**Hand-over after the visit to the pickup maker**

The customer needs a drop-out gear unit (a "third member") for a pickup's rear beam axle: final drive and differential in one unit that bolts into the axle housing, with a lock the driver can switch on. Buyers work on farms and building sites and get stuck with one wheel spinning.

**Volume and price:** 60,000 a year, at no more than €450 ex works.

**Drive**
- Reduction 3.9 to 1, within 1%.
- Up to 1,800 N m and up to 5,000 rpm at the input.
- Laden axle 1,500 kg, tyre radius 390 mm. The tyres may be spun in short spells, forwards and in reverse. With the lock in, one wheel may take everything.

**Fit**
- Axle housing: ten M10 studs on a 242 mm circle and a 220 mm opening, which also centres the unit. The opening is notched top and bottom, 130 mm wide, for a gear of up to 245 mm. The axle's centre line lies 50 mm behind the housing's face.
- Propeller shaft flange: four holes for M10 on a 92 mm circle, and a hollow 46 mm spigot, 3 mm high and open 30 mm inside.
- Axle shafts: 32 teeth, 24/48 pitch, 30 degrees.
- Under the floor, the input's axis must lie 20 to 40 mm below the axle and at most 30 mm to either side of the opening's centre. Nothing may reach more than 275 mm ahead of the housing's face.
- Mass at most 40 kg.

**Lock**
- Full lock, not partial, engaged at walking pace.
- The vehicle offers only a 12 V controller output: 10 A at most, 11 V at worst. It drops to 3 A once it is told that the lock is in, so it needs a true signal.
- The lock must release by itself when switched off.

**Surroundings:** -40 to 120 °C, mud, water and road salt outside. The housing holds gear oil.

---

**What the tyres allow**

The input can bring 1,800 x 3.9 = 7,000 N m to the wheels, but the tyres slip first: 1,500 x 9.81 x 0.39 is about 5,700 N m at a grip of 1. I size the input for 1,800 N m and everything from the ring gear on for 5,700.

The lock adds a harder case. The differential's small pinions push both side gears equally. If the wheel away from the lock takes all the torque, the cross shafts carry twice 5,700.

**A low input through a 220 mm hole**

A spiral bevel pair needs axes that meet, so its input can't lie 20 mm or more below the axle. A worm could, but it slides far more and heats the oil. I take a hypoid pair, 43 to 11 teeth (3.909), with the pinion 30 mm below the axle.

The ring gear is 222 mm across, within the 245 mm notches. At a mean tooth radius of 92.5 mm its teeth carry 5,700 / 0.0925 = 62 kN.

I also move the pinion 25 mm toward the lock. On the centre line it would push the ring gear 25 mm the other way. Its bolt heads would then reach 82 mm out and hit the support of the bearing there, which starts at 76. That support can't move out, since the bearing caps already span 218.3 mm of the 220 mm opening.

The carrier is one casting: a 268 mm flange, two pedestals for the differential's bearings and a ribbed nose for the pinion. Aluminium would save mass, but it has under half the stiffness, so the teeth would move out of mesh more. The 40 kg limit doesn't force it and the price argues against it, so the carrier is iron. Grey iron breaks at about 250 MPa. I estimate up to 480 MPa in the corner of a pedestal's foot in reverse, so it must be ductile iron, which breaks at about 500. That yields at about 320, though, so the corner must change too.

The differential runs in two 32009 taper bearings, 172 mm apart, with the ring gear between them. The pinion has a 33208 next to its head and a 33207 in front. A shim sets its depth. A solid spacer would have to be measured and ground for each unit, so I use a thin tube, 42.5 mm long as made, which the nut crushes to about 41 mm until the preload is right.

The pinion's neck is 29.2 mm across: 1,800 N m gives 370 MPa in shear. The input spline bears on 32 x 1.5 x 29 mm at a radius of 16.25 mm, which is 80 MPa. It is tight on its flanks, so that it centres the flange and doesn't fret.

Inside the case, two bevel pinions would each carry 11,400 / (2 x 0.035) = 163 kN in the worst locked case. Four carry 81 kN each, on 20 mm shafts. One shaft runs through, and two stubs rest in it.

**Locking with 37 newtons**

A plate clutch with ten faces at a radius of 41 mm and a friction coefficient of 0.1 would need 5,700 / (10 x 0.1 x 0.041) = 139 kN of clamping. No 12 V coil gives that. An air cylinder could, but the vehicle has no air supply. Dogs need a push only to bring them together.

Twelve dogs, 2 mm high, sit on the back of one side gear. A cam ring in the case carries their mates. Each dog is 11 degrees wide in a gap of 19, which leaves 8 degrees in which to enter. The flanks are square, so torque can't throw them out. At 5,700 N m they bear 137 kN on 12 x 9.2 x 2 mm, or 620 MPa, so both parts are carburised.

Six legs pass the torque through windows in the case's end wall. Their sides are 20 degree ramps that draw half-caught dogs home up to a friction coefficient of about 0.17, since ramps and dogs both rub. They bear about 260 MPa: 23.5 kN on 10 x 9 mm each.

The stroke is 3 mm: 1 mm of gap and 2 mm of dog. The return spring, 2 N/mm and 19 mm free, is fitted at 6.3 mm, so it pushes with 25 N, rising to 31 N. I estimate the coil's least pull at 37 N, at 11 V and 120 °C.

A coil turning with the case would need slip rings in oil. Mine stands still round the case's hub on a stainless sleeve, which carries no flux, and two tabs stop it from turning. A bronze ring between plunger and position plate takes the rubbing. The plate also trips the switch, after 2.2 mm, when the dogs are 1.2 mm in.

**Making 60,000 a year**

Carrier, caps, case and cover are sand cast in ductile iron. The carrier's bearing seats are finished with the caps bolted on, so each cap stays with its side. Gears, cam ring and input flange are forged and then cut. Gears, cam ring and cross shafts are case-hardening steel, carburised. The plunger and bronze ring are sintered near to size, which suits small plain rings in this number. Washers, plate, deflector and oil ring are stamped.

The hypoid teeth are face-milled. Each gap of the ring gear is the plain sweep of a 7.5 in cutter with round-tipped blades, and the pinion is generated to match. After hardening the two are lapped together and stay a pair. Ball-milling would suit the fully round roots too, but I estimate 76 minutes for a ring gear, or 76,000 machine hours a year.

Bearings, seal, bolts, spring, winding, switch and connectors are bought. The seal is 50 x 75 x 10 in FKM, because its lip runs at 13 m/s in hot oil. Common FKM springs back only down to about -17 °C, which is 23 degrees short, so I take a low-temperature grade that does so down to -40 °C.

**Putting it together**

The cam ring goes into the case and the position plate is screwed on from outside. Collar, spring, washer and dog side gear follow, then the bevel pinions, shafts and pins. The plain side gear, its washer and the cover close the case. The ring gear is bolted on, then coil, coil washer and bearing cones are fitted.

In the carrier go shim, cups and oil ring, then the pinion with its rear cone and spacer. Front cone, slinger, seal, flange and nut follow; the nut is staked once the bearings have their drag. After the switch and connector, the case rolls into mesh, shims set its preload and backlash, and the caps go on. Last, the coil is plugged in.

**Against the brief**

- Ratio: met, 3.909, which is 0.2% off with 1% allowed.
- Mass: met, 36.0 of 40 kg.
- Reach: met, 246 of 275 mm from the housing's face to the ends of the input studs.
- Input's place: met, 30 mm below (20 to 40) and 25 mm to the side (at most 30).
- Housing, propeller shaft and axle shafts: met in nominal size, with ten 11 mm holes on 242 mm and a 220 mm pilot; four M10 studs on 92 mm and a 46 mm recess; 32 teeth, 24/48 pitch, 30 degrees. Pilot and recess still need tolerances.
- Torque: missed in carrier, case and input joint; the rest is to be tested. The ring gear's bolts hold 12 x 70 kN x 0.12 x 0.087 m = 8,800 N m by friction. At 5,700 N m, though, the hypoid and bevel teeth, dogs, legs, cross shafts and case hub have a finite life. I estimate 50,000 turns for the hub forwards and 10,000 in reverse. The corners of the case's windows and of one pedestal's foot yield locally. Carrier and case need a stronger ductile iron and larger radii there, and the cam ring's legs must be reshaped to clear them, all worked out against the buyer's count of hard spins; such iron is harder to machine. The four input studs, stressed like the ring gear's bolts, grip only 4 x 46 kN x 0.12 x 0.046 m = 1,000 of the 1,800 N m, so their joint needs a rougher face or fitted studs.
- 5,000 rpm: to be tested.
- Current: met. 12 V on 2.4 ohm is 5 A, and 14.5 V on 1.8 ohm about 8 A at -40 °C with the alternator running; 10 A is allowed.
- Full lock: met. The dogs tie one side gear to the case.
- Engaging at walking pace and at 11 V, and holding at 3 A: to be tested. At the start, 37 N stands against 25 N of spring and about 6 N of friction. By the end, spring, switch and friction take about 40 N, so the pull must rise as the gap closes.
- True signal: not shown yet. Shimming alone moves the switching point between 1.9 and 2.5 mm; the dogs meet at 1 mm and are home at 3. The tolerances of switch, probe and plate must be added up and fit in between.
- Release: missed in part. The dogs stay in while the axle is wound up, and come out once the torque eases. No spring of this size pulls square dogs apart under load, so I must ask the buyer whether that is enough.
- Temperature: to be tested. The seal's grade reaches -40 °C, but with nothing to spare, and it costs more than common FKM.
- Mud, water and salt: to be tested, the outer coatings in salt spray. The case bearings are open and rely on the housing's seals and clean oil.
- 60,000 a year: the processes suit it, but cycle times and machines must still be planned.
- Price: not costed, which must be done against the €450 before release. Iron castings, standard bearings, sintered rings and generated hypoid teeth serve it; stronger iron, the low-temperature seal and a larger coil work against it.

Two more weak points. The spring holds the 0.54 kg of moving lock parts against 4.8 g, so a harder knock can make the dogs touch, and the ramps can then lock the axle at speed. The spring must keep the dogs apart through the hardest sideways knock measured on the pickup's axle; a stronger spring needs a larger coil, still within 10 A. And lapping takes out only part of the hardening distortion, so backlash, 0.13 to 0.20 mm, must still be checked all round on each set.

The model that follows has neither the stronger spring and coil nor the changes to carrier, case, cam ring and input joint yet. Next:

1. Measure the knocks, then resize spring and coil.
2. Ask the buyer for the count of hard spins, then recalculate carrier and case.
3. Try the seal at -40 °C.
4. Get the buyer's answer on the dogs under load.
5. Change the input joint so that it holds 1,800 N m.
6. Add up the tolerances of switch, probe and plate, and cost the unit.

All six hold up the model's release.

design.py (build123d, millimetres) builds the pieces and their assembly, and ends with product, the parts list, where each made piece names the folder of its shop programs. Part 1 of 2:

FILE: design.py
"""Drop-out rear axle gear unit, 43 : 11 hypoid, with a four-pinion differential and an electromagnetic dog lock.

Pieces on the axle have Z along the axle, 0 at the cross shafts, rising toward the lock.
The carrier and the pieces on the drive pinion have Z along the pinion, 0 at the axle's centre line, X up and Y along the axle.
"""
from functools import cache
from math import acos, asin, atan2, cos, degrees, hypot, radians, sin, sqrt, tan

from build123d import *


def sind(angle): return sin(radians(angle))
def cosd(angle): return cos(radians(angle))
def tand(angle): return tan(radians(angle))
def polar(r, angle): return r * cosd(angle), r * sind(angle)


TIGHT, PLAY = 0.015, 0.04  # a side: press fits and running fits
PLATED_TIGHT = 0.04  # a side: press fits of thin plated pieces, which their coat makes up to 0.008 tighter

# Hypoid set: a right-hand ring gear and the pinion that rolls on it
RING_TEETH, PINION_TEETH = 43, 11
RATIO = RING_TEETH / PINION_TEETH
OFFSET, PINION_SIDE = 30, 25  # the pinion's axis lies so far below the axle, and so far toward the lock
RING_R, RING_BORE, RING_BACK = 111, 74, -33
HEEL, TOE = (RING_R, -10), (80, 2)
ROOT_MID, ROOT_SLOPE = (92.5, -10.6), 26.5
ROOT_R = 2.05
CUTTER_R, SPIRAL = 95.25, 29  # the ring gear's teeth are cut with a 7.5 in face mill
CONVEX, CONCAVE, BACKLASH = 20, 24, 0.14  # pressure angles, and play square to the flanks
END_RELIEF, TIP_RELIEF = 0.08, 0.03  # the pinion's flanks are crowned both ways, so that the load stays off their edges
RING_BOLTS, RING_BOLT_R, RING_BOLT_HOLE, RING_TAP, RING_DRILL = 12, 87, 13, 15, 17  # M12 x 1.25
HEAD_TOE, HEAD_BACK, HEAD_R, CENTRE_DEPTH = 74, 109, 40, 4

# Taper roller bearings: bore, outside, width, cone width, cup width
CASE_BEARING = (45, 75, 20, 20, 15.5)  # 32009
HEAD_BEARING = (40, 80, 32, 32, 25)  # 33208
TAIL_BEARING = (35, 72, 28, 28, 22)  # 33207
CONE_SEAT, HUB_END, LIP_BACK = 76, 95, 98.5
LIP_R = 33.5  # the shoulders and shims of 32009 and 33208 clear their cages from 67 across
CUP_BACK = CONE_SEAT + CASE_BEARING[2]
SEAT_R = CASE_BEARING[1] / 2

# Along the drive pinion
HEAD_CUP_BACK, DEPTH_SHIM = HEAD_BACK + HEAD_BEARING[2], 2
TAIL_CUP_BACK, SHEET = 182, 1
TAIL_CONE_BACK = TAIL_CUP_BACK + TAIL_BEARING[2]
SPACER_FROM, SPACER_TO = HEAD_BACK + HEAD_BEARING[3], TAIL_CONE_BACK - TAIL_BEARING[3]
CRUSH = 1.5  # the spacer is made so much longer, and collapses under the nut until the bearings have their preload
NOSE_END, NOSE_STEP, STEP_R = 228, 221.5, 48.5
SEAL_R, SEAL_W, TRACK_R, SEAL_LEAD = 37.5, 10, 25, 1.8  # shaft seal 50 x 75 x 10 with the lead-in of DIN 3760
INPUT_SPLINE = (32, 1, 25)
SPLINE_FROM, NUT_SEAT, PINION_END, NUT_D, NUT_H = 222, 260, 277, 22, 16  # M22 x 1.5
STAKE_W, STAKE_L, STAKE_R = 5, 6, 8.5  # the slot into which the nut's collar is staked
INPUT_HUB = TAIL_CONE_BACK + SHEET
DEFLECTOR_BACK, DEFLECTOR_R, DEFLECTOR_T, DEFLECTOR_H, DEFLECTOR_BORE = 237, 52, 1.5, 12.5, 26  # its skirt reaches over the step on the nose
INPUT_BACK, INPUT_FACE, INPUT_R, LOBE_R = 267, 277, 47.5, 11
STUD_R, STUD_D, INPUT_PILOT = 46, 10.2, 23  # propeller shaft face: 4 x M10 on a 92 circle

# Carrier. Axle housing face: ten holes for M10 studs on a 242 circle, 220 pilot; the housing's opening has the usual two notches for the ring gear
FACE, FLANGE_BACK, FLANGE_R, PILOT_R, PILOT_H = 50, 63, 134, 110, 7
FLANGE_HOLES, FLANGE_HOLE_R, FLANGE_HOLE_D, SPOT_D, SPOT = 10, 121, 11, 25, FLANGE_BACK - 1.5  # the spot faces take flange nuts and their socket
RIM_PAD, RIM_PAD_FROM, RIM_PAD_TO = 1.5, 63, 87  # height, and degrees from the top
NOSE = (-OFFSET, PINION_SIDE)
BELL = [(FLANGE_BACK, 0, 108.5), (80, 0.15, 101), (100, 0.45, 85), (120, 0.8, 67), (140, 1, 57)]  # z, share of the way to the pinion's axis, radius
SNOUT = [(0, 140), (57, 140), (53, 165, 80), (50.5, NOSE_END), (0, NOSE_END)]
BELL_ROOM = [(FACE, 0, PILOT_R), (FLANGE_BACK, 0, 102), (80, 0.15, 91), (98, 0.5, 72), (112, 1, 50)]
GEAR_ROOM = [(0, 10), (100, 10, 10), (124, -12, 10), (121, -36, 20), (114, -54, 8), (94, -64, 8), (0, -64)]  # radius, place along the axle
GEAR_BULGE = [(0, 17), (103, 17, 15), (131, -9, 17), (128, -37, 25), (120, -59, 15), (96, -71, 15), (0, -71)]
PEDESTAL_IN, PEDESTAL_OUT, PEDESTAL_TOP, PEDESTAL_FOOT = 76, 106, 65, 73
MOUTH, MOUTH_R = 79, 40.5  # the seats open out toward the coil
RIBS = [(90, 86, 200), (45, 106, 206), (270, 129, 200), (315, 141, 200)]  # angle, reach at the flange, end on the nose
LUGS = [(25, 134, 80), (61, 130, 88)]  # angle, reach, top
CAP_BOLT, CAP_BOLT_SIDE, CAP_SEAT, CAP_TAP, CAP_DRILL = 46, 86.5, 30, 28, 32  # M12 x 1.25
CAP_HALF, CAP_R, CAP_WAIST, CAP_SPOT = 57.5, 54, 49.5, 22
PORT, PORT_FACE, PORT_D, PORT_W, PORT_BOLT = (70, 60), 98, 16, 20, (83, 47)  # harness connector
PORT_END, BOSS_R = 65, 13.5  # its boss runs on inside the wall, so that the bore is closed all round and ends square
SWITCH, SWITCH_FACE, SWITCH_D, SWITCH_EAR = (-10, 80), 109, 20, 19  # X and Z of the switch's axis

# Differential
CASE_TURN = 149.5
CASE_R, CASE_END_R, CASE_END, CASE_WALL, CASE_BORE, SPHERE = 70, 68, 53, 41, 50, 52
CASE_FLANGE_R, CASE_JOINT, COVER_BACK = 99, -40, -48
COIL_HUB, AXLE_BORE, JOURNAL_R, JOURNAL_END = 27, 18, 22.5, 54
HUB_FILLET, RELIEF, RELIEF_FLAT = 4, 2, 1  # the end wall carries the bearing's load: a fillet joins it to the hub, and a round relief, clear of the cam ring, to the barrel
SHAFT_D, SHAFT_END, SPIGOT_D, PIN_R, PIN_D, PIN_LENGTH = 20, 68, 12, 60, 6, 60  # spigots and pins
SPIGOT_R, SPIGOT_END, SPIGOT_BLEND, SPIGOT_TAPER = SPIGOT_D / 2 - 0.1, 12.5, 10, 30  # a stub's spigot bears over a third of its pinion's load, and swells to the shaft in a long blend
KNOCK_OUT_D = 5  # a hole in line with each pin lets a punch drive it out
OIL_FLAT, OIL_FLAT_AT, OIL_FLAT_L, OIL_FLAT_R = 9, 35, 28, 5  # two flats under each bevel pinion, square to its load, let oil into its bore
PUNCH_HOLE, PUNCH_D, PIN_ANGLES = 30, 13, (0, 90, 270)
WINDOW_W, WINDOW_FROM, WINDOW_TO, WINDOW_R = 28, -5, 26, 10
COVER_SCREWS = [polar(RING_BOLT_R, angle) for angle in (15, 195)]  # M5
SIDE_TEETH, BEVEL_TEETH, BEVEL_ANGLE = 16, 10, 25
SIDE_FRONT, SIDE_WEB, SIDE_BACK, SIDE_R, SIDE_HUB = 15, 28.5, 31.5, 46, 24
BEVEL_TOE, BEVEL_R, BEVEL_BACK, DOME_R = 26, 27.5, SPHERE - SHEET, 17
AXLE_SPLINE = (32, 25.4 / 24, 30)  # axle shaft: 32 teeth, 24/48 pitch, 30 degrees
THRUST_T, THRUST_R, COLLAR_R = 1.2, 36, 30
OIL_POCKETS, OIL_POCKET_D = [polar(27, 45 * k) for k in range(8)], 3  # in the thrust washers
THRUST_BACK = SIDE_BACK + THRUST_T

# Lock
DOGS, DOG_ANGLE, DOG_H, DOG_IN, DOG_GAP = 12, 11, 2, 37, 1  # square flanks, which torque can't throw out
DOG_ROOT, ROOT_W, ROOT_FROM, ROOT_TO = 1, 3, DOG_IN - 1, CASE_BORE + 1  # a groove rounds each dog's root below the reach of its mate
STROKE = DOG_H + DOG_GAP
CAM_TIP = SIDE_BACK + STROKE
CAM_R, SPRING_SEAT = CASE_BORE - 0.3, 39
LEGS, LEG_IN, LEG_OUT, LEG_TIP, LEG_PLAY = 6, 38, 48, 13, 0.3  # the legs carry the lock's torque to the case
RAMP, RAMP_W, RAMP_CORNER = 20, 9, 4.2  # legs and windows bear on ramps, so that torque drives the dogs home
SCREW_ANGLES, LEG_SCREW = (60, 180, 300), (LEG_IN + LEG_OUT) / 2  # every other leg takes a screw of the plate
SLOT_IN, SLOT_OUT, SLOT_W, SLOT_CORNER = 33.5, 52.5, 18.5, 3.2
LEG_WINDOWS = [(63, SCREW_ANGLES[0]), (SLOT_OUT, 0)]  # outer radius and first angle
PLATE_BACK, PLATE_T, PLATE_R, PLATE_STEP, PLATE_BORE = 56.5, 1.5, 67, 1.5, 30
PLATE_FRONT, LEG_ROOT = PLATE_BACK + PLATE_T, LEG_TIP + 2 * (PLATE_BACK - CASE_WALL) * tand(RAMP)
FOOT_R = 2  # each leg stands on fillets, which under its ramps are reliefs, clear of the window's edge
FLANK_FOOT, FLANK_TIP = (width / 2 + LEG_PLAY + STROKE * tand(RAMP) for width in (LEG_ROOT, LEG_TIP))
LEG_TURN = round(degrees((FLANK_FOOT - LEG_ROOT / 2) / LEG_IN), 1)  # with the dogs home the ring turns so far in the case; the legs' ramps are set back by as much, and then lie flat
COIL_FRONT, COIL_BACK, COIL_R, COIL_WALL, COIL_FLAT, YOKE_R = 61.5, 73.5, 61, 2.5, 59.5, 56.5
COIL_FLOOR, FLOAT = COIL_FRONT + COIL_WALL, 0.3  # the coil floats so far each way between case and washer
GUIDE_BACK, GUIDE_RIM = COIL_BACK + 1, 39  # the guide sleeve's flange
WASHER_SEAT = GUIDE_BACK + FLOAT
GUIDE_R, SLIDE_SEAT, SLIDE_R, PLUNGER_R, POLE_R, POLE_TIP = 29, 30.8, 31.5, 37.5, 40, 67
POCKET_R, POCKET_FLOOR, CROWN, CROWN_H = PLUNGER_R + 0.5, COIL_FLOOR - 1, 0.9, 1.9  # the plunger dips into a pocket with a raised crown, which evens out its pull
PLUNGER_FRONT, PLUNGER_BACK = POCKET_FLOOR + STROKE + 2 * FLOAT, COIL_BACK  # the dogs are home before the plunger is
VENTS, VENT_D, GROOVE_W, GROOVE_DEPTH = [polar(34, 45 + 90 * k) for k in range(4)], 4, 4, 0.5  # oil passes behind the plunger, and between sleeve and hub
PROBE_GAP = 0.8  # the switch's finger clears the plate while the lock is out; it closes with the dogs 1.2 in
LEAD_ANGLE, LEAD_W, FLAT_FROM = 68, 8, 66.8
NOTCH_ANGLE, NOTCH_W, NOTCH_FLOOR, NOTCH_END = 96, 24, 58, 65.5
DIMPLE_ANGLE, DIMPLE_R, DIMPLE_FLOOR = 111, 2.5, 70.5
TAB_W, TAB_L, TAB_T, TAB_AT = 13, 19, 3, (-8.5, 76.5)
TAB_SWING = round(degrees(atan2(-TAB_AT[0] - TAB_W / 2, COIL_FLAT + TAB_T)), 1)  # the coil turns so far each way, until a tab meets the pedestal


def outline(corners):
    """A face through (x, y) corners; a third number rounds that corner."""
    with BuildSketch() as sketch:
        Polygon(*[corner[:2] for corner in corners], align=None)
        for x, y, *radius in corners:
            if radius:
                fillet(sketch.vertices().sort_by_distance((x, y, 0))[0], radius[0])
    return sketch.sketch


def turned(corners, arc=360):
    """A solid of revolution about Z through (radius, z) corners."""
    with BuildPart() as body:
        with BuildSketch(Plane.XZ):
            add(outline(corners))
        revolve(axis=Axis.Z, revolution_arc=arc)
    return body.part


def ring(inner, outer, start, end):
    return turned([(inner, start), (outer, start), (outer, end), (inner, end)])


def tapped(d, pitch, tap, drill):
    """A blind tapped hole that runs from z = 0 toward +Z."""
    return turned([(0, 0), (d / 2, 0), (d / 2, tap), ((d - pitch) / 2, tap), ((d - pitch) / 2, drill), (0, drill)])


def spline_outline(teeth, module, angle, tip, root, play=0.0):
    """Corners of an involute spline shaft; tip and root are in modules from the pitch circle, play widens each tooth."""
    pitch, corners = teeth * module / 2, []
    involute = lambda r: tan(a := acos(pitch * cosd(angle) / r)) - a
    for k in range(teeth):
        for side, height in ((-1, -root), (-1, 0), (-1, tip), (1, tip), (1, 0), (1, -root)):
            r = pitch + height * module
            corners.append(polar(r, k * 360 / teeth + side * (90 / teeth + degrees(play / 2 / pitch + involute(pitch) - involute(r)))))
    return corners


INPUT_SOCKET = spline_outline(*INPUT_SPLINE, 1.1, 0.5, -TIGHT)  # tight on its flanks, which centre the flange and keep it from fretting
AXLE_SOCKET = spline_outline(*AXLE_SPLINE, 0.6, 0.5, 0.06)

# ---------------------------------------------------------------- hypoid set
ROOT_PLANE = Pos(ROOT_MID[0], 0, ROOT_MID[1]) * Rot(0, ROOT_SLOPE, 0)
CUTTER = ROOT_PLANE * Rot(0, 0, 90 - SPIRAL) * Pos(-CUTTER_R, 0, ROOT_R)  # the circle that the centre of a round root follows
FLANKS = [(Plane(CUTTER), 1, CONCAVE), (Plane(Rot(0, 0, 360 / RING_TEETH) * CUTTER), -1, CONVEX)]
RING_GEAR = [(RING_BORE, RING_BACK + 1), (RING_BORE + 1, RING_BACK), (RING_R - 2, RING_BACK), (RING_R, RING_BACK + 2), (RING_R, HEEL[1] - 1),
             (RING_R - 1.5, HEEL[1] + 0.6), TOE, (RING_BORE, -9)]
RING_BOLT_PLACES = [polar(RING_BOLT_R, k * 360 / RING_BOLTS) for k in range(RING_BOLTS)]


def make_ring_gear():
    inner, outer, high = ROOT_R / cosd(CONVEX), ROOT_R / cosd(CONCAVE), 11
    blade = [(CUTTER_R - inner - high * tand(CONVEX), high), (CUTTER_R - inner + ROOT_R * tand(CONVEX), -ROOT_R, ROOT_R - 0.02),
             (CUTTER_R + outer - ROOT_R * tand(CONCAVE), -ROOT_R, ROOT_R - 0.02), (CUTTER_R + outer + high * tand(CONCAVE), high)]
    gap = CUTTER * Rot(0, 0, -19) * turned(blade, 36)
    with BuildPart() as gear:
        add(turned(RING_GEAR))
        for k in range(RING_TEETH):
            add(Rot(0, 0, k * 360 / RING_TEETH) * gap, mode=Mode.SUBTRACT, clean=False)
        with Locations(Plane.XY.offset(RING_BACK)), Locations(*RING_BOLT_PLACES):
            add(tapped(12, 1.25, RING_TAP, RING_DRILL), mode=Mode.SUBTRACT)
    return gear.part


def ring_tooth(along, across):
    """A point and its normal on a ring gear tooth, grown by the backlash and by a round tip for clearance.
    along: degrees of the cutter. across: -1 to 1 over the tip, then millimetres down each flank."""
    centre = FLANKS[0][0].from_local_coords((*polar(CUTTER_R + 6, along), 6))
    for _ in range(3):
        found = []
        for plane, side, angle in FLANKS:
            height = (centre - plane.origin).dot(plane.z_dir)
            out = centre - plane.origin - plane.z_dir * height
            excess = side * (out.length - CUTTER_R) * cosd(angle) - height * sind(angle) - 2 * ROOT_R + BACKLASH / 2
            found.append((excess, plane.z_dir * sind(angle) - out.normalized() * side * cosd(angle)))
        (a, m), (b, n) = found
        centre += (m + n) * ((a + b) / (m + n).length ** 2) + (m - n) * ((a - b) / (m - n).length ** 2)
    lean = max(-1, min(1, across)) * m.get_angle(n) / 2
    normal = (m + n).normalized() * cosd(lean) + (n - m).normalized() * sind(lean)
    up = FLANKS[across > 0][0].z_dir
    return centre + normal * ROOT_R - (up - normal * up.dot(normal)).normalized() * max(abs(across) - 1, 0), normal


def pinion_point(z, across):
    """Where that line of the ring gear's tooth touches the pinion in its plane z: there the two slide square to the normal."""
    along = (92 - z) * 0.7
    crown = END_RELIEF * ((z - 90) / 16) ** 2 + TIP_RELIEF * ((abs(across) - 4) / 4) ** 2
    for _ in range(7):
        point, normal = ring_tooth(along, across)
        moment = point.cross(normal)
        a, b = moment.X + PINION_SIDE * normal.Y, PINION_SIDE * normal.X - moment.Y
        turn = (degrees(atan2(b, a) - acos((moment.Z / RATIO - OFFSET * normal.Z) / hypot(a, b))) + 180) % 360 - 180
        touch = ((point + normal * crown).rotate(Axis.Z, turn) - Vector(0, -OFFSET, PINION_SIDE)).rotate(Axis.X, -turn * RATIO)
        along += (touch.X - z) * 0.7
    return Vector(touch.Y, touch.Z, z)


def pinion_gap():
    sections = []
    for z in range(HEAD_TOE - 2, HEAD_BACK + 5, 5):
        deep = 5.6 + (z - HEAD_TOE) * 0.085
        steps = [deep * k / 4 + 1 for k in range(5)]
        left, root, right = ([pinion_point(z, a) for a in row] for row in ([-s for s in steps[::-1]], [k / 4 for k in range(-4, 5)], steps))
        middle = (left[0] + right[-1]) / 2
        ridge = Vector(middle.X * 1.15, middle.Y * 1.15, z)
        sections.append(Wire([Edge.make_spline(row, parameters=list(range(len(row)))) for row in (left, root, right)] + [Edge.make_line(right[-1], ridge), Edge.make_line(ridge, left[0])]))
    return Solid.make_loft(sections)


HEAD_SEAT, TAIL_SEAT, SPLINE_R = HEAD_BEARING[0] / 2 + TIGHT, TAIL_BEARING[0] / 2 + TIGHT / 3, (INPUT_SPLINE[0] + 2) * INPUT_SPLINE[1] / 2
NECK_R, WAIST_R = 14.6, 19.7  # the neck lets the hob run out, the waist centres the spacer
PINION_HEAD = [(CENTRE_DEPTH * tand(30), HEAD_TOE), (26, HEAD_TOE), (27, HEAD_TOE + 1), (HEAD_R, HEAD_BACK - 5), (HEAD_R, HEAD_BACK - 4), (34, HEAD_BACK - 1), (26, HEAD_BACK - 1), (25, HEAD_BACK)]
PINION_STEM = [(HEAD_SEAT, HEAD_BACK, 1), (HEAD_SEAT, SPACER_FROM - 1), (WAIST_R, SPACER_FROM), (WAIST_R, SPACER_TO - 7), (TAIL_SEAT, SPACER_TO - 2), (TAIL_SEAT, TAIL_CONE_BACK + 0.5),
               (NECK_R, TAIL_CONE_BACK + 4), (NECK_R, SPLINE_FROM), (SPLINE_R, SPLINE_FROM + 3), (SPLINE_R, NUT_SEAT - 6), (NECK_R, NUT_SEAT - 4.5), (9.9, NUT_SEAT - 4.5, 1), (9.9, NUT_SEAT - 2),
               (NUT_D / 2, NUT_SEAT), (NUT_D / 2, PINION_END - 1.2), (NUT_D / 2 - 1.2, PINION_END), (0, PINION_END)]


def make_drive_pinion():
    gap = pinion_gap()
    with BuildPart() as pinion:
        add(turned([(0, HEAD_TOE + CENTRE_DEPTH), *PINION_HEAD, *PINION_STEM]))
        with BuildSketch(Plane.XY.offset(SPLINE_FROM)):
            Circle(SPLINE_R + 1)
            Polygon(*spline_outline(*INPUT_SPLINE, 1.1, 1.25), align=None, mode=Mode.SUBTRACT)
        extrude(amount=NUT_SEAT - SPLINE_FROM, mode=Mode.SUBTRACT)
        with BuildSketch(Plane.YZ.offset(STAKE_R)), Locations((0, PINION_END)):
            SlotCenterToCenter(2 * STAKE_L, STAKE_W, rotation=90)
        extrude(amount=NUT_D / 2, mode=Mode.SUBTRACT)
        for k in range(PINION_TEETH):
            add(Rot(0, 0, k * 360 / PINION_TEETH) * gap, mode=Mode.SUBTRACT, clean=False)
    return pinion.part


# ---------------------------------------------------------------- carrier and caps
ON_AXLE = Plane((0, 0, 0), (0, 0, 1), (0, 1, 0)).location  # the axle's frame within the carrier
PORT_MIDDLE = ((PORT[0] + PORT_BOLT[0]) / 2, (PORT[1] + PORT_BOLT[1]) / 2)
FLANGE_HOLE_PLACES = [polar(FLANGE_HOLE_R, k * 360 / FLANGE_HOLES) for k in range(FLANGE_HOLES)]
CAP_BOLT_PLACES = [(up * CAP_BOLT, side * CAP_BOLT_SIDE) for side in (1, -1) for up in (1, -1)]
HEAD_CUP_R, TAIL_CUP_R, CHAMBER_R = HEAD_BEARING[1] / 2 - 2 * TIGHT, TAIL_BEARING[1] / 2 - 2 * TIGHT, 32
SEAL_SEAT, HEAD_FLOOR, TAIL_FLOOR = SEAL_R - TIGHT, HEAD_CUP_BACK + DEPTH_SHIM, TAIL_CUP_BACK - SHEET

NOSE_BORES = [(0, 110), (HEAD_CUP_R + 1, 110), (HEAD_CUP_R + 1, 113), (HEAD_CUP_R, 113), (HEAD_CUP_R, HEAD_FLOOR), (LIP_R, HEAD_FLOOR),
              (CHAMBER_R, TAIL_FLOOR - 3), (CHAMBER_R, TAIL_FLOOR), (TAIL_CUP_R, TAIL_FLOOR), (TAIL_CUP_R, NOSE_END - SEAL_W), (SEAL_SEAT, NOSE_END - SEAL_W),
              (SEAL_SEAT, NOSE_END - 1), (SEAL_SEAT + 1, NOSE_END), (0, NOSE_END)]
RIM = [polar(FLANGE_R + rise, angle) for rise, angle in ((0, RIM_PAD_TO + 5), (RIM_PAD, RIM_PAD_TO), (RIM_PAD, RIM_PAD_FROM), (0, RIM_PAD_FROM - 5))]


def bell(rows):
    with BuildPart() as body:
        for z, share, radius in rows:
            with BuildSketch(Plane.XY.offset(z)), Locations((NOSE[0] * share, NOSE[1] * share)):
                Circle(radius)
        loft()
    return body.part

def rib(angle, foot, top, end, wide, thin, edge):
    """A rib on the pinion's axis, from its reach foot at the flange to its reach top at z = end."""
    with BuildPart() as body:
        for z, reach, width in ((FLANGE_BACK, foot, wide), (end, top, thin)):
            with BuildSketch(Plane.XY.offset(z)), Locations(Pos(*NOSE) * Rot(0, 0, angle) * Pos(reach / 2, 0)):
                RectangleRounded(reach, width, edge)
        loft()
    return body.part


def switch_pad(y):
    x, top = SWITCH[0], SWITCH[1] + SWITCH_EAR + 10
    return Plane.XZ.offset(-y) * outline([(x - 18, FLANGE_BACK - 1), (x + 18, FLANGE_BACK - 1), (x + 16, top, 12), (x - 16, top, 12)])


@cache
def carrier_outside():
    bulge = split(ON_AXLE * turned(GEAR_BULGE), Plane.XY.offset(FLANGE_BACK))
    ribs = [rib(angle, foot, 50, end, 11, 6, 2.5) for angle, foot, end in RIBS]
    spine = rib(0, 141, 55, NOSE_END - 5, 27, 21, 6)  # carries the oil passage
    belly = rib(180, 70, 59, NOSE_END - 5, 28, 26, 10)  # carries the oil's way back
    with BuildPart() as body:
        add([bell(BELL), Pos(*NOSE) * turned(SNOUT)])
        for feature, blend in [(bulge, 6), *[(one, 2.5) for one in ribs], (spine, 3), (belly, 3)]:
            add(feature)
            fillet(body.edges(Select.NEW), blend)
        add(ring(0, FLANGE_R, FACE, FLANGE_BACK))
        fillet(body.faces().filter_by(Plane.XY).sort_by(Axis.Z)[1].inner_wires()[0].edges(), 2)
        for angle, reach, top in LUGS:  # pads by which the casting is located
            with BuildPart(Plane.XY.offset(FLANGE_BACK - 3), mode=Mode.PRIVATE) as lug:
                with BuildSketch(Plane.XY.offset(FLANGE_BACK - 3)), Locations(Rot(0, 0, angle) * Pos(reach - 28, 0)):
                    RectangleRounded(54, 22, 4)
                extrude(amount=top - FLANGE_BACK + 3, taper=2)
                fillet(lug.edges().group_by(Axis.Z)[-1], 2.5)
            add(lug.part)
        with BuildSketch(Plane.XY.offset(FLANGE_BACK - 1)):  # pad of the harness connector
            SlotCenterPoint(PORT_MIDDLE, PORT, 28)
        extrude(amount=PORT_FACE - FLANGE_BACK + 1, taper=1.5)
        extrude(switch_pad(SWITCH_FACE), amount=45, dir=(0, -1, 0))
    return body.part


@cache
def carrier_room():
    with BuildPart() as room:
        add(bell(BELL_ROOM))
        with BuildSketch(Plane.YZ):  # the pedestals run on down to the wall
            Polygon((-PEDESTAL_IN, FACE - 1), (PEDESTAL_IN, FACE - 1), (PEDESTAL_IN, 120), (-PEDESTAL_IN, 120), align=None)
        extrude(amount=FLANGE_R, both=True, mode=Mode.INTERSECT)
        with BuildSketch(Plane.XY.offset(PORT_END)), Locations((PORT[0] + BOSS_R, PORT[1] + BOSS_R)):  # boss of the harness connector, in the corner of wall and pedestal
            RectangleRounded(4 * BOSS_R, 4 * BOSS_R, BOSS_R)
        extrude(amount=PORT_FACE - PORT_END, taper=-1.5, mode=Mode.SUBTRACT)
        fillet(room.edges(Select.NEW), 3)
        add(ON_AXLE * turned(GEAR_ROOM))
        split(bisect_by=Plane.XY.offset(FACE))
        add(Pos(*NOSE) * turned([(0, 70), (HEAD_R + 5, 70), (HEAD_R + 5, 111, 4), (0, 111)]))
        with BuildSketch(Plane.XZ.offset(-PINION_SIDE)):  # oil runs in over the top to between the bearings, and back from the seal underneath
            add(outline([(86, 80), (37, 175, 6), (-10, 175), (-10, 160), (28, 160, 4), (58, 80)]))
            add(outline([(-91, 80), (-83, 215, 6), (-55, 215), (-55, 205), (-72, 205, 3), (-79, 80)]))
        extrude(amount=6, both=True)
        with BuildSketch(Plane.YZ.offset(NOSE[0])), Locations((PINION_SIDE, HEAD_FLOOR)):  # two notches let a drift reach the head bearing's cup
            add(outline([(-36.5, -4), (36.5, -4), (38.5, 1), (38.5, 10, 6), (30, 30), (-30, 30), (-38.5, 10, 6), (-38.5, 1)]))
        extrude(amount=7, both=True)
        with BuildSketch(Plane.XZ.offset(-60)), Locations((SWITCH[0], SWITCH[1] - 4)):  # room for the switch's probe
            RectangleRounded(26, 33, 6)
        extrude(amount=-35)
        add(Pos(*PORT) * turned([(0, FACE), (11.5, FACE), (11.5, FLANGE_BACK - 1), (PORT_D / 2 + 1.5, PORT_END), (0, PORT_END)]))  # room for the plug
    return room.part


@cache
def pedestals(stock=0):
    with BuildPart() as pair:
        with BuildSketch(Plane.YZ):
            add(outline([(PEDESTAL_IN + 1, -stock), (PEDESTAL_OUT - 1.5, -stock), (PEDESTAL_OUT - 0.8, 39, 12), (PILOT_R + 5, FACE - 4), (PILOT_R + 5.1, FACE), (PEDESTAL_IN, FACE)]))
        extrude(amount=PEDESTAL_FOOT + 1, both=True)
        mirror(about=Plane.XZ)
        with BuildSketch(Plane.XZ):
            Polygon((-PEDESTAL_TOP, -stock), (PEDESTAL_TOP, -stock), (PEDESTAL_FOOT, FACE), (-PEDESTAL_FOOT, FACE), align=None)
        extrude(amount=FLANGE_R, both=True, mode=Mode.INTERSECT)
        skin = PILOT_R + stock
        add(turned([(0, -stock), (skin - 0.5 - stock / 3, -stock), (skin - 0.5, FACE - PILOT_H), (skin, FACE - PILOT_H), (skin, FACE), (0, FACE)]), mode=Mode.INTERSECT)
    return pair.part


def axle_bore():
    return turned([(0, 70), (MOUTH_R, 70), (MOUTH_R, MOUTH), (SEAT_R, MOUTH), (SEAT_R, LIP_BACK), (LIP_R, LIP_BACK), (LIP_R, 120), (0, 120)])


def make_carrier():
    on_switch = Plane((SWITCH[0], SWITCH_FACE, SWITCH[1]), (0, 0, 1), (0, -1, 0)).location
    with BuildPart() as carrier:
        add(carrier_outside())
        with BuildSketch(Plane.XY.offset(FACE)):  # pad on the rim
            with BuildLine():
                RadiusArc(*RIM[1:3], FLANGE_R + RIM_PAD)
                Polyline(*RIM[2:], polar(FLANGE_HOLE_R, RIM_PAD_FROM), polar(FLANGE_HOLE_R, RIM_PAD_TO), *RIM[:2])
            make_face()
        extrude(amount=FLANGE_BACK - FACE)
        add(turned([(FLANGE_R - 2.5, FACE - 1), (FLANGE_R + 4, FACE - 1), (FLANGE_R + 4, FACE + 5.5)]), mode=Mode.SUBTRACT)
        add(Pos(*NOSE) * ring(STEP_R, 70, NOSE_STEP, NOSE_END + 1), mode=Mode.SUBTRACT)
        add(carrier_room(), mode=Mode.SUBTRACT)
        add(pedestals())
        add(Pos(*NOSE) * turned(NOSE_BORES), mode=Mode.SUBTRACT)
        add([ON_AXLE * axle_bore(), ON_AXLE * Rot(180, 0, 0) * axle_bore()], mode=Mode.SUBTRACT)
        with Locations(*FLANGE_HOLE_PLACES):
            r = FLANGE_HOLE_D / 2
            add(turned([(0, FACE), (r + 0.7, FACE), (r, FACE + 0.7), (r, SPOT), (SPOT_D / 2, SPOT), (SPOT_D / 2, 120), (0, 120)]), mode=Mode.SUBTRACT)
        with Locations(*CAP_BOLT_PLACES):
            add(tapped(12, 1.25, CAP_TAP, CAP_DRILL), mode=Mode.SUBTRACT)
        with BuildSketch(Plane.XY.offset(PORT_FACE)):
            SlotCenterPoint(PORT_MIDDLE, PORT, PORT_W)
        extrude(amount=20, mode=Mode.SUBTRACT)
        with Locations((*PORT, PORT_FACE)):
            Cylinder(PORT_D / 2, 2 * (PORT_FACE - FACE), mode=Mode.SUBTRACT)
            Cone(PORT_D / 2 - 1, PORT_D / 2 + 3, 4, mode=Mode.SUBTRACT)  # lead-in for the O-ring
        with Locations(on_switch):
            Cylinder(SWITCH_D / 2, 40, mode=Mode.SUBTRACT)
            Cone(SWITCH_D / 2 + 3, SWITCH_D / 2 - 1, 4, mode=Mode.SUBTRACT)
            Box(2 * (SWITCH[1] - FLANGE_BACK), 60, 5, align=(Align.CENTER, Align.CENTER, Align.MAX), mode=Mode.SUBTRACT)
        with Locations(Pos(*PORT_BOLT, PORT_FACE) * Rot(180, 0, 0), on_switch * Pos(SWITCH_EAR, 0)):
            add(tapped(6, 1, 11, 14), mode=Mode.SUBTRACT)
    return carrier.part


def cap_blank():
    """The cap as cast, in the carrier's frame."""
    with BuildPart() as arch:
        add(ON_AXLE * turned([(0, PEDESTAL_IN + 0.2), (CAP_WAIST, PEDESTAL_IN + 1.5, 3), (CAP_WAIST, 91, 2), (CAP_R, 93, 2.5), (CAP_R, PEDESTAL_OUT - 2.5, 5), (0, PEDESTAL_OUT + 2.5)]))
        add(Pos(0, -12) * turned([(0, -60), (116, -60), (119, 1), (0, 1)]), mode=Mode.INTERSECT)
        split(bisect_by=Plane.XY.offset(-1), keep=Keep.BOTTOM)
    with BuildPart() as cap:
        for z, lean, inner, outer in ((0, 0, 2, 8), (-CAP_SEAT - 1.5, 0.7, 8.5, 11)):
            half = [(CAP_HALF - lean, PEDESTAL_IN + lean, inner), (CAP_HALF - lean, 93.5 - lean, outer), (28, PEDESTAL_OUT - 2 * lean, 40)]
            with BuildSketch(Plane.XY.offset(z)):
                add(outline(half + [(-x, y, r) for x, y, r in half[::-1]]))
        loft()
        add(arch.part)
    return cap.part


def make_bearing_cap():
    # Its seat is finished together with the carrier's, bolted on, and it stays with that side; cup and shim locate it
    with BuildPart() as cap:
        add(cap_blank())
        add(ON_AXLE * axle_bore(), mode=Mode.SUBTRACT)
        with Locations(*CAP_BOLT_PLACES[:2]):
            add(turned([(0, 0), (6.25, 0), (6.25, -CAP_SEAT), (CAP_SPOT / 2, -CAP_SEAT), (CAP_SPOT / 2, -60), (0, -60)]), mode=Mode.SUBTRACT)
        with BuildSketch(Plane.XY.offset(-CAP_SEAT)), GridLocations(2 * CAP_BOLT + 20, 0, 2, 1):
            Rectangle(20, 3 * PEDESTAL_OUT)
        extrude(amount=-5, mode=Mode.SUBTRACT)
    return cap.part


# ---------------------------------------------------------------- differential
HUB_R, JOURNAL_BORE = CASE_BEARING[0] / 2 + TIGHT, JOURNAL_R + PLAY
SPHERE_EDGE = sqrt(SPHERE ** 2 - CASE_BORE ** 2)
CASE_FLANGE = [(CASE_BORE + 0.5, CASE_JOINT), (CASE_FLANGE_R - 1, CASE_JOINT), (CASE_FLANGE_R, CASE_JOINT + 1), (CASE_FLANGE_R, RING_BACK)]
CASE_OUTSIDE = [(RING_BORE + 2 * TIGHT, RING_BACK), (RING_BORE + 2 * TIGHT, -19), (CASE_R, -15, 3), (CASE_R, 10), (CASE_END_R, CASE_END, 7), (COIL_HUB, CASE_END, HUB_FILLET),
                (COIL_HUB, WASHER_SEAT - 0.5), (COIL_HUB - 0.5, WASHER_SEAT), (HUB_R, WASHER_SEAT), (HUB_R, HUB_END - 1), (HUB_R - 1, HUB_END), (AXLE_BORE + 1.5, HUB_END)]
CASE_INSIDE = [(AXLE_BORE, HUB_END - 1.5), (AXLE_BORE, JOURNAL_END + 1), (JOURNAL_BORE, JOURNAL_END + 1), (JOURNAL_BORE, CASE_WALL + 0.5), (JOURNAL_BORE + 0.5, CASE_WALL),
               (CASE_BORE, CASE_WALL, 0.45), (CASE_BORE, CASE_JOINT + 0.5)]
RELIEF_MIDDLE = CASE_WALL - RELIEF
WALL_RELIEF = [(CASE_BORE - 1, CASE_WALL), (CASE_BORE + RELIEF, CASE_WALL, RELIEF), (CASE_BORE + RELIEF, RELIEF_MIDDLE - RELIEF_FLAT), (CASE_BORE - 1, RELIEF_MIDDLE - RELIEF_FLAT - RELIEF - 1)]
COVER_INSIDE = [(AXLE_BORE, 1.5 - HUB_END), (AXLE_BORE, -JOURNAL_END - 1), (JOURNAL_BORE, -JOURNAL_END - 1), (JOURNAL_BORE, -THRUST_BACK - 0.5), (JOURNAL_BORE + 0.5, -THRUST_BACK)]
COVER_FACE = [(CASE_BORE - 0.5, -THRUST_BACK), (CASE_BORE - PLAY, -THRUST_BACK - 0.5), (CASE_BORE - PLAY, CASE_JOINT), (CASE_FLANGE_R - 1, CASE_JOINT), (CASE_FLANGE_R, CASE_JOINT - 1), (CASE_FLANGE_R, COVER_BACK)]
COVER_OUTSIDE = [(72, COVER_BACK), (29, -56, 8), (29, -CONE_SEAT), (HUB_R, -CONE_SEAT), (HUB_R, 1 - HUB_END), (HUB_R - 1, -HUB_END), (AXLE_BORE + 1.5, -HUB_END)]


def radial(angle, z=0):
    """Z points outward from the axle, X along it."""
    return Plane((0, 0, z), (0, 0, 1), (*polar(1, angle), 0)).location


def case_windows():
    with BuildPart() as windows:
        with BuildSketch(*[radial(45 + 90 * k, (WINDOW_FROM + WINDOW_TO) / 2) * Pos(0, 0, 40) for k in range(4)]):
            RectangleRounded(WINDOW_TO - WINDOW_FROM, WINDOW_W, WINDOW_R)
        extrude(amount=36)
    return windows.part


def window_ramps():
    """What slopes both sides of the window on X."""
    with BuildPart() as ramps:
        foot = Pos((SLOT_IN + SLOT_OUT) / 2, -LEG_ROOT / 2 - LEG_PLAY, CASE_WALL) * Rot(-RAMP, 0, 0)
        with BuildSketch(foot * Pos(0, RAMP_W / 2, -0.5)):
            RectangleRounded(SLOT_OUT - SLOT_IN, RAMP_W, RAMP_CORNER)
        extrude(amount=18)
        mirror(about=Plane.XZ)
    return ramps.part


def make_case_body():
    with BuildPart() as case:
        add(turned(CASE_FLANGE + CASE_OUTSIDE + CASE_INSIDE))
        add(turned(WALL_RELIEF), mode=Mode.SUBTRACT)
        Sphere(SPHERE, rotation=(0, 0, 45), mode=Mode.SUBTRACT, arc_size1=-30, arc_size2=30)
        add(case_windows(), mode=Mode.SUBTRACT)
        with Locations(radial(0), radial(90)):
            Cylinder(SHAFT_D / 2, 2 * RING_BORE, mode=Mode.SUBTRACT)
        for angle in PIN_ANGLES:
            with Locations(radial(angle, PUNCH_HOLE) * Pos(0, 0, PIN_R)):  # the pin's holes meet in it
                Cylinder(PUNCH_D / 2, 30, mode=Mode.SUBTRACT)
            with Locations(polar(PIN_R, angle)):
                add([ring(0, PIN_D / 2, CASE_JOINT, PUNCH_HOLE), ring(0, KNOCK_OUT_D / 2, PUNCH_HOLE, CASE_END)], mode=Mode.SUBTRACT)
        with BuildSketch(Plane.XY.offset(RELIEF_MIDDLE)):
            for far, first in LEG_WINDOWS:
                with PolarLocations((SLOT_IN + far) / 2, LEGS // 2, first):
                    RectangleRounded(far - SLOT_IN, SLOT_W, SLOT_CORNER)
        extrude(amount=CASE_END - RELIEF_MIDDLE, mode=Mode.SUBTRACT)
        with PolarLocations(0, LEGS):
            add(window_ramps(), mode=Mode.SUBTRACT)
        with Locations(Plane.XY.offset(RING_BACK)):
            with Locations(*RING_BOLT_PLACES):
                Hole(RING_BOLT_HOLE / 2, 8)
            with Locations(*COVER_SCREWS):
                CounterSinkHole(2.75, 6, 8, 90)
    return case.part


def make_case_cover():
    with BuildPart() as cover:
        add(turned(COVER_INSIDE + COVER_FACE + COVER_OUTSIDE))
        with Locations(Plane.XY.offset(CASE_JOINT)):
            with Locations(*RING_BOLT_PLACES):
                Hole(RING_BOLT_HOLE / 2, 9)
            with Locations(*COVER_SCREWS):
                Hole(2.5, 9)
    return cover.part


def bevel_gap(teeth, mates, addendum, dedendum, thick):
    """The gap on X between straight teeth of spherical involutes, in the plane 1 from their apex. Heights and thickness are in modules."""
    pitch = atan2(teeth, mates)
    module, base = 2 * sin(pitch) / teeth, asin(sin(pitch) * cosd(BEVEL_ANGLE))
    involute = lambda cone: degrees(acos(cos(cone) / cos(base)) / sin(base) - acos(tan(base) / tan(cone)))
    half_gap = lambda cone: degrees((1.57 - thick / 2) * module / sin(pitch)) + involute(cone) - involute(pitch)
    tip, root = pitch + addendum * module, pitch - dedendum * module
    low = max(base + 0.01, root + 0.3 * module)
    flank = [(cone := tip + (low - tip) * k / 4, half_gap(cone)) for k in range(5)] + [(root + 0.08 * module, half_gap(low) * 0.65)]
    return [Vector(*polar(tan(cone), half)) for cone, half in [(cone, -half) for cone, half in flank] + [(root, 0)] + flank[::-1]]


def bevel_teeth(cut, start, end):
    gap, teeth = bevel_gap(*cut), cut[0]
    with BuildPart() as pyramid:
        for z in (start, end):
            with BuildSketch(Plane.XY.offset(z)):
                with BuildLine():
                    for k in range(teeth):
                        points = [point.rotate(Axis.Z, k * 360 / teeth) * z for point in gap]
                        Spline(points)
                        Line(points[-1], points[0].rotate(Axis.Z, 360 / teeth))
                make_face()
        loft(ruled=True)
    return pyramid.part


SIDE_CUT = (SIDE_TEETH, BEVEL_TEETH, 0.7, 1.25, 1.34)
BEVEL_CUT = (BEVEL_TEETH, SIDE_TEETH, 1.05, 0.9, 1.77)
JOURNAL = [(JOURNAL_R, SIDE_BACK), (JOURNAL_R, JOURNAL_END - 1), (JOURNAL_R - 1, JOURNAL_END)]
SPLINE_BORE = (AXLE_SPLINE[0] - 1) * AXLE_SPLINE[1] / 2


def side_gear_front(cut=SIDE_CUT):
    with BuildPart() as front:
        add(bevel_teeth(cut, SIDE_FRONT - 1, SIDE_BACK))
        add(turned([(0, SIDE_FRONT), (SIDE_R - 1.5, SIDE_FRONT), (SIDE_R, SIDE_WEB + 0.5), (0, SIDE_WEB + 0.5)]), mode=Mode.INTERSECT)
        add(turned([(0, SIDE_FRONT), (SIDE_HUB - 1.5, SIDE_FRONT), (SIDE_HUB, SIDE_WEB), (0, SIDE_WEB)]))
    return front.part


def side_gear(rim):
    with BuildPart() as gear:
        add(side_gear_front())
        add(turned([(0, SIDE_WEB), (SIDE_R + 0.2, SIDE_WEB), *rim, *JOURNAL, (0, JOURNAL_END)]))
        with BuildSketch():
            Polygon(*AXLE_SOCKET, align=None)
        extrude(amount=JOURNAL_END, mode=Mode.SUBTRACT)
    return gear.part


def dog_gaps(z, first):
    """The room between the dogs, from z upward."""
    half = (360 / DOGS - DOG_ANGLE) / 2
    with BuildPart() as gaps:
        with BuildSketch(Plane.XY.offset(z)), PolarLocations(0, DOGS, first):
            Polygon(polar(DOG_IN - 2, -half), polar(CASE_BORE + 2, -half), polar(CASE_BORE + 2, half), polar(DOG_IN - 2, half), align=None)
        extrude(amount=DOG_H)
    return gaps.part


def dog_roots(first):
    """The grooves along both flanks of each gap, under a floor at z = 0."""
    with BuildPart() as pair:
        with BuildSketch(), Locations(Rot(0, 0, (360 / DOGS - DOG_ANGLE) / 2) * Pos((ROOT_FROM + ROOT_TO) / 2, -ROOT_W / 2)):
            SlotCenterToCenter(ROOT_TO - ROOT_FROM, ROOT_W)
        extrude(amount=-DOG_ROOT)
        fillet(pair.edges().group_by(Axis.Z)[0], DOG_ROOT - 0.02)
        mirror(about=Plane.XZ)
    with BuildPart() as grooves:
        with PolarLocations(0, DOGS, first):
            add(pair.part)
    return grooves.part


PLAIN_RIM = [(SIDE_R + 0.2, SIDE_BACK)]
DOG_RIM = [(SIDE_R + 0.2, SIDE_BACK + DOG_H), (DOG_IN, SIDE_BACK + DOG_H), (DOG_IN, SIDE_BACK)]


def make_side_gear():
    return side_gear(PLAIN_RIM)


def make_dog_side_gear():
    with BuildPart() as gear:
        add(side_gear(DOG_RIM))
        add(dog_gaps(SIDE_BACK, 0), mode=Mode.SUBTRACT)
        add(Pos(0, 0, SIDE_BACK) * dog_roots(0), mode=Mode.SUBTRACT)
    return gear.part

def bevel_pinion_blank(back, cut=BEVEL_CUT):
    with BuildPart() as pinion:
        add(bevel_teeth(cut, BEVEL_TOE - 1, SPHERE + 2), rotation=(0, 0, 180 / BEVEL_TEETH))
        add(turned([(0, BEVEL_TOE), (BEVEL_R - 1.5, BEVEL_TOE), (BEVEL_R + 1, SPHERE + 2), (0, SPHERE + 2)]), mode=Mode.INTERSECT)
        Sphere(back, rotation=(90, 0, 0), mode=Mode.INTERSECT)
    return pinion.part


def make_bevel_pinion():
    with BuildPart() as pinion:
        add(bevel_pinion_blank(BEVEL_BACK))
        Hole(SHAFT_D / 2 + PLAY)
    return pinion.part

def make_domed_washer():
    with BuildPart() as washer:
        Sphere(SPHERE)
        Sphere(BEVEL_BACK, mode=Mode.SUBTRACT)
        add(ring(SHAFT_D / 2 + 0.2, DOME_R, 40, SPHERE + 1), mode=Mode.INTERSECT)
    return washer.part


SHAFT_R = SHAFT_D / 2 - 0.01
SHAFT_TIP = [(SHAFT_R, SHAFT_END - 1), (SHAFT_R - 1, SHAFT_END), (0, SHAFT_END)]
LONG_SHAFT = [(r, -z) for r, z in SHAFT_TIP[::-1]] + SHAFT_TIP
STUB_SHAFT = [(0, 1), (SPIGOT_R - 0.5, 1), (SPIGOT_R, 1.5), (SPIGOT_R, SPIGOT_END, SPIGOT_BLEND), (SHAFT_R, SPIGOT_END + (SHAFT_R - SPIGOT_R) / tand(SPIGOT_TAPER))] + SHAFT_TIP  # its spigot rests in the long shaft


def make_stub_shaft(corners=STUB_SHAFT):
    with BuildPart() as shaft:
        add(turned(corners))
        with BuildSketch(Plane.XZ), GridLocations(2 * (OIL_FLAT + OIL_FLAT_R), 2 * OIL_FLAT_AT, 2, 2):
            SlotCenterToCenter(OIL_FLAT_L, 2 * OIL_FLAT_R, rotation=90)
        extrude(amount=SHAFT_R, both=True, mode=Mode.SUBTRACT)
        with Locations((0, 0, PIN_R)):
            Cylinder(PIN_D / 2 + 0.15, SHAFT_D + 2, rotation=(0, 90, 0), mode=Mode.SUBTRACT)
    return shaft.part


def make_long_shaft():
    with BuildPart() as shaft:
        add(make_stub_shaft(LONG_SHAFT))
        Cylinder(SPIGOT_D / 2, SHAFT_D + 2, rotation=(90, 0, 0), mode=Mode.SUBTRACT)
    return shaft.part


# Flat rings: inner radius, outer radius, thickness
THRUST_WASHER = (JOURNAL_R + 0.2, THRUST_R, THRUST_T)
THRUST_COLLAR = (JOURNAL_R + 0.2, COLLAR_R, CASE_WALL - THRUST_BACK)
COIL_WASHER = (HUB_R + 0.8, 30, CONE_SEAT - WASHER_SEAT)  # it ends inside the plunger, which steel behind it would pull back
SIDE_SHIM = (LIP_R, SEAT_R - 0.2, LIP_BACK - CUP_BACK)  # picked by thickness to set preload and backlash, which moves the case by 0.3 at most
PINION_SHIM = (LIP_R, HEAD_CUP_R - 0.2, DEPTH_SHIM)  # picked by thickness to set the pinion's depth
OIL_SLINGER = (TAIL_SEAT + 0.1, 32, SHEET)


def flat_ring(inner, outer, thickness):
    with BuildPart() as washer:
        with BuildSketch():
            Circle(outer)
            Circle(inner, mode=Mode.SUBTRACT)
        extrude(amount=thickness)
    return washer.part


def make_thrust_washer():
    with BuildPart() as washer:
        add(flat_ring(*THRUST_WASHER))
        with Locations(*OIL_POCKETS):
            Hole(OIL_POCKET_D / 2)
    return washer.part


def make_thrust_collar(): return flat_ring(*THRUST_COLLAR)
def make_coil_washer(): return flat_ring(*COIL_WASHER)
def make_side_shim(): return flat_ring(*SIDE_SHIM)
def make_pinion_shim(): return flat_ring(*PINION_SHIM)
def make_oil_slinger(): return flat_ring(*OIL_SLINGER)


# ---------------------------------------------------------------- lock
CAM_RING = [(CAM_R, CASE_WALL), (CAM_R, CAM_TIP), (DOG_IN, CAM_TIP), (DOG_IN, SPRING_SEAT, 0.8), (COLLAR_R + 0.3, SPRING_SEAT), (COLLAR_R + 0.3, CASE_WALL)]
LEG_SCREWS = [polar(LEG_SCREW, angle) for angle in SCREW_ANGLES]
PLATE = [(0, PLATE_BACK), (59.5, PLATE_BACK, 4.5), (62.5, PLATE_BACK + PLATE_STEP, 3), (PLATE_R, PLATE_BACK + PLATE_STEP)]
PLATE_SLOT = (54, 24, 5)  # radius, length, width
YOKE_BACK, POLE_BORE = COIL_BACK - COIL_WALL, PLUNGER_R + 0.2
COIL_HOUSING = [(SLIDE_R + 1, COIL_FRONT), (COIL_R - 0.5, COIL_FRONT), (COIL_R, COIL_FRONT + 0.5), (COIL_R, 64.5), (COIL_R - 0.4, 65.5), (COIL_R, 66.5), (COIL_R, COIL_BACK - 3.5), (COIL_R - 1.5, COIL_BACK),
                (YOKE_R + 0.5, COIL_BACK), (YOKE_R + 0.5, YOKE_BACK), (YOKE_R, YOKE_BACK), (YOKE_R, COIL_FLOOR), (POCKET_R + CROWN, COIL_FLOOR), (POCKET_R + CROWN, COIL_FLOOR + CROWN_H),
                (POCKET_R, COIL_FLOOR + CROWN_H), (POCKET_R, POCKET_FLOOR), (SLIDE_R + 1, POCKET_FLOOR)]
COIL_COVER = [(POLE_BORE, POLE_TIP), (POLE_R, POLE_TIP), (POLE_R, YOKE_BACK), (YOKE_R + 0.2, YOKE_BACK), (YOKE_R + 0.5 + PLATED_TIGHT, YOKE_BACK + 0.4), (YOKE_R + 0.5 + PLATED_TIGHT, COIL_BACK),
              (POLE_R + 1, COIL_BACK), (POLE_R + 0.5, COIL_BACK + 0.5), (GUIDE_RIM + TIGHT, COIL_BACK + 0.5), (GUIDE_RIM + TIGHT, COIL_BACK), (POLE_BORE, COIL_BACK)]  # a low rim centres the guide sleeve
GUIDE_BORE, GUIDE_FRONT = COIL_HUB + 2 * PLAY, CASE_END + 1.4 + FLOAT  # its tapered mouth stops on the hub's fillet
GUIDE_SLEEVE = [(COIL_HUB + 1, GUIDE_FRONT), (GUIDE_R - 0.2, GUIDE_FRONT), (GUIDE_R, GUIDE_FRONT + 0.4), (GUIDE_R, PLUNGER_BACK), (GUIDE_RIM, PLUNGER_BACK), (GUIDE_RIM, GUIDE_BACK),
                (GUIDE_BORE, GUIDE_BACK), (GUIDE_BORE, GUIDE_FRONT + 2.5)]
SLIDE_BORE = GUIDE_R + 1.5 * PLAY + 2 * TIGHT  # as made: the plunger's grip closes the thin ring by its interference
SLIDE_STEP, SLIDE_L = PLUNGER_FRONT - PLATE_FRONT, PLUNGER_BACK - PLATE_FRONT  # the plunger pushes on the step
SLIDE_SKIN = [(SLIDE_R - 0.35, 0), (SLIDE_R, 1), (SLIDE_R, SLIDE_STEP), (SLIDE_SEAT, SLIDE_STEP), (SLIDE_SEAT, SLIDE_L - 1), (SLIDE_SEAT - 0.2, SLIDE_L)]
PLUNGER = (SLIDE_SEAT - 2 * TIGHT, PLUNGER_R, PLUNGER_BACK - PLUNGER_FRONT)


def cam_leg():
    """The leg on X, with the part of the ring that it stands on."""
    near, far = LEG_IN - FOOT_R - 0.5, LEG_OUT + FOOT_R + 0.5
    with BuildPart() as leg:
        with BuildSketch(Plane.XZ):
            add(outline([(near, SPRING_SEAT), (near, CASE_WALL), (LEG_IN, CASE_WALL, FOOT_R), (LEG_IN, PLATE_BACK), (LEG_OUT, PLATE_BACK), (LEG_OUT, CASE_WALL, FOOT_R), (far, CASE_WALL), (far, SPRING_SEAT)]))
        extrude(amount=FLANK_FOOT, both=True)
        add(ring(0, CAM_R, SPRING_SEAT, PLATE_BACK), mode=Mode.INTERSECT)
        for side in (1, -1):
            with BuildSketch(Plane.YZ.rotated((0, 0, -side * LEG_TURN))):
                Polygon(*[(side * y, z) for y, z in ((FLANK_FOOT, CASE_WALL), (LEG_ROOT, CASE_WALL), (LEG_ROOT, PLATE_BACK), (FLANK_TIP, PLATE_BACK))[::side]], align=None)
                with Locations((side * FLANK_FOOT, CASE_WALL + FOOT_R)):
                    Circle(FOOT_R)
            extrude(amount=far, mode=Mode.SUBTRACT)
    return leg.part


def make_cam_ring():
    with BuildPart() as cam:
        add(turned(CAM_RING))
        add(dog_gaps(CAM_TIP, 180 / DOGS), mode=Mode.SUBTRACT)
        add(Pos(0, 0, CAM_TIP + DOG_H) * Rot(180, 0, 0) * dog_roots(180 / DOGS), mode=Mode.SUBTRACT)
        with PolarLocations(0, LEGS):
            add(cam_leg())
        with Locations(*[Pos(x, y, PLATE_BACK) * Rot(180, 0, 0) for x, y in LEG_SCREWS]):
            add(tapped(4, 0.7, 8, 10), mode=Mode.SUBTRACT)
    return cam.part


def pressed(underside, thickness):
    """The corners of a sheet's section, from those of its underside, which start on the axis and bend up first."""
    ways = [Vector(*b[:2]) - Vector(*a[:2]) for a, b in zip(underside, underside[1:])]
    normals = [Vector(-way.Y, way.X).normalized() for way in ways]
    top = []
    for (r, z, *bend), m, n in zip(underside, normals[:1] + normals, normals + normals[-1:]):
        shift = (m + n) * (thickness / (1 + m.dot(n)))
        top.append((r + shift.X, z + shift.Y, *[radius - thickness if m.cross(n).Z > 0 else radius + thickness for radius in bend]))
    return underside + top[::-1]


def make_position_plate():
    with BuildPart() as plate:
        add(turned(pressed(PLATE, PLATE_T)))
        with BuildSketch(Plane.XY.offset(PLATE_BACK)):
            Circle(PLATE_BORE)
            with Locations(*LEG_SCREWS):
                Circle(2.25)
            with PolarLocations(PLATE_SLOT[0], 3, SCREW_ANGLES[0]):
                SlotOverall(*PLATE_SLOT[1:], rotation=90)
        extrude(amount=PLATE_T, mode=Mode.SUBTRACT)
    return plate.part
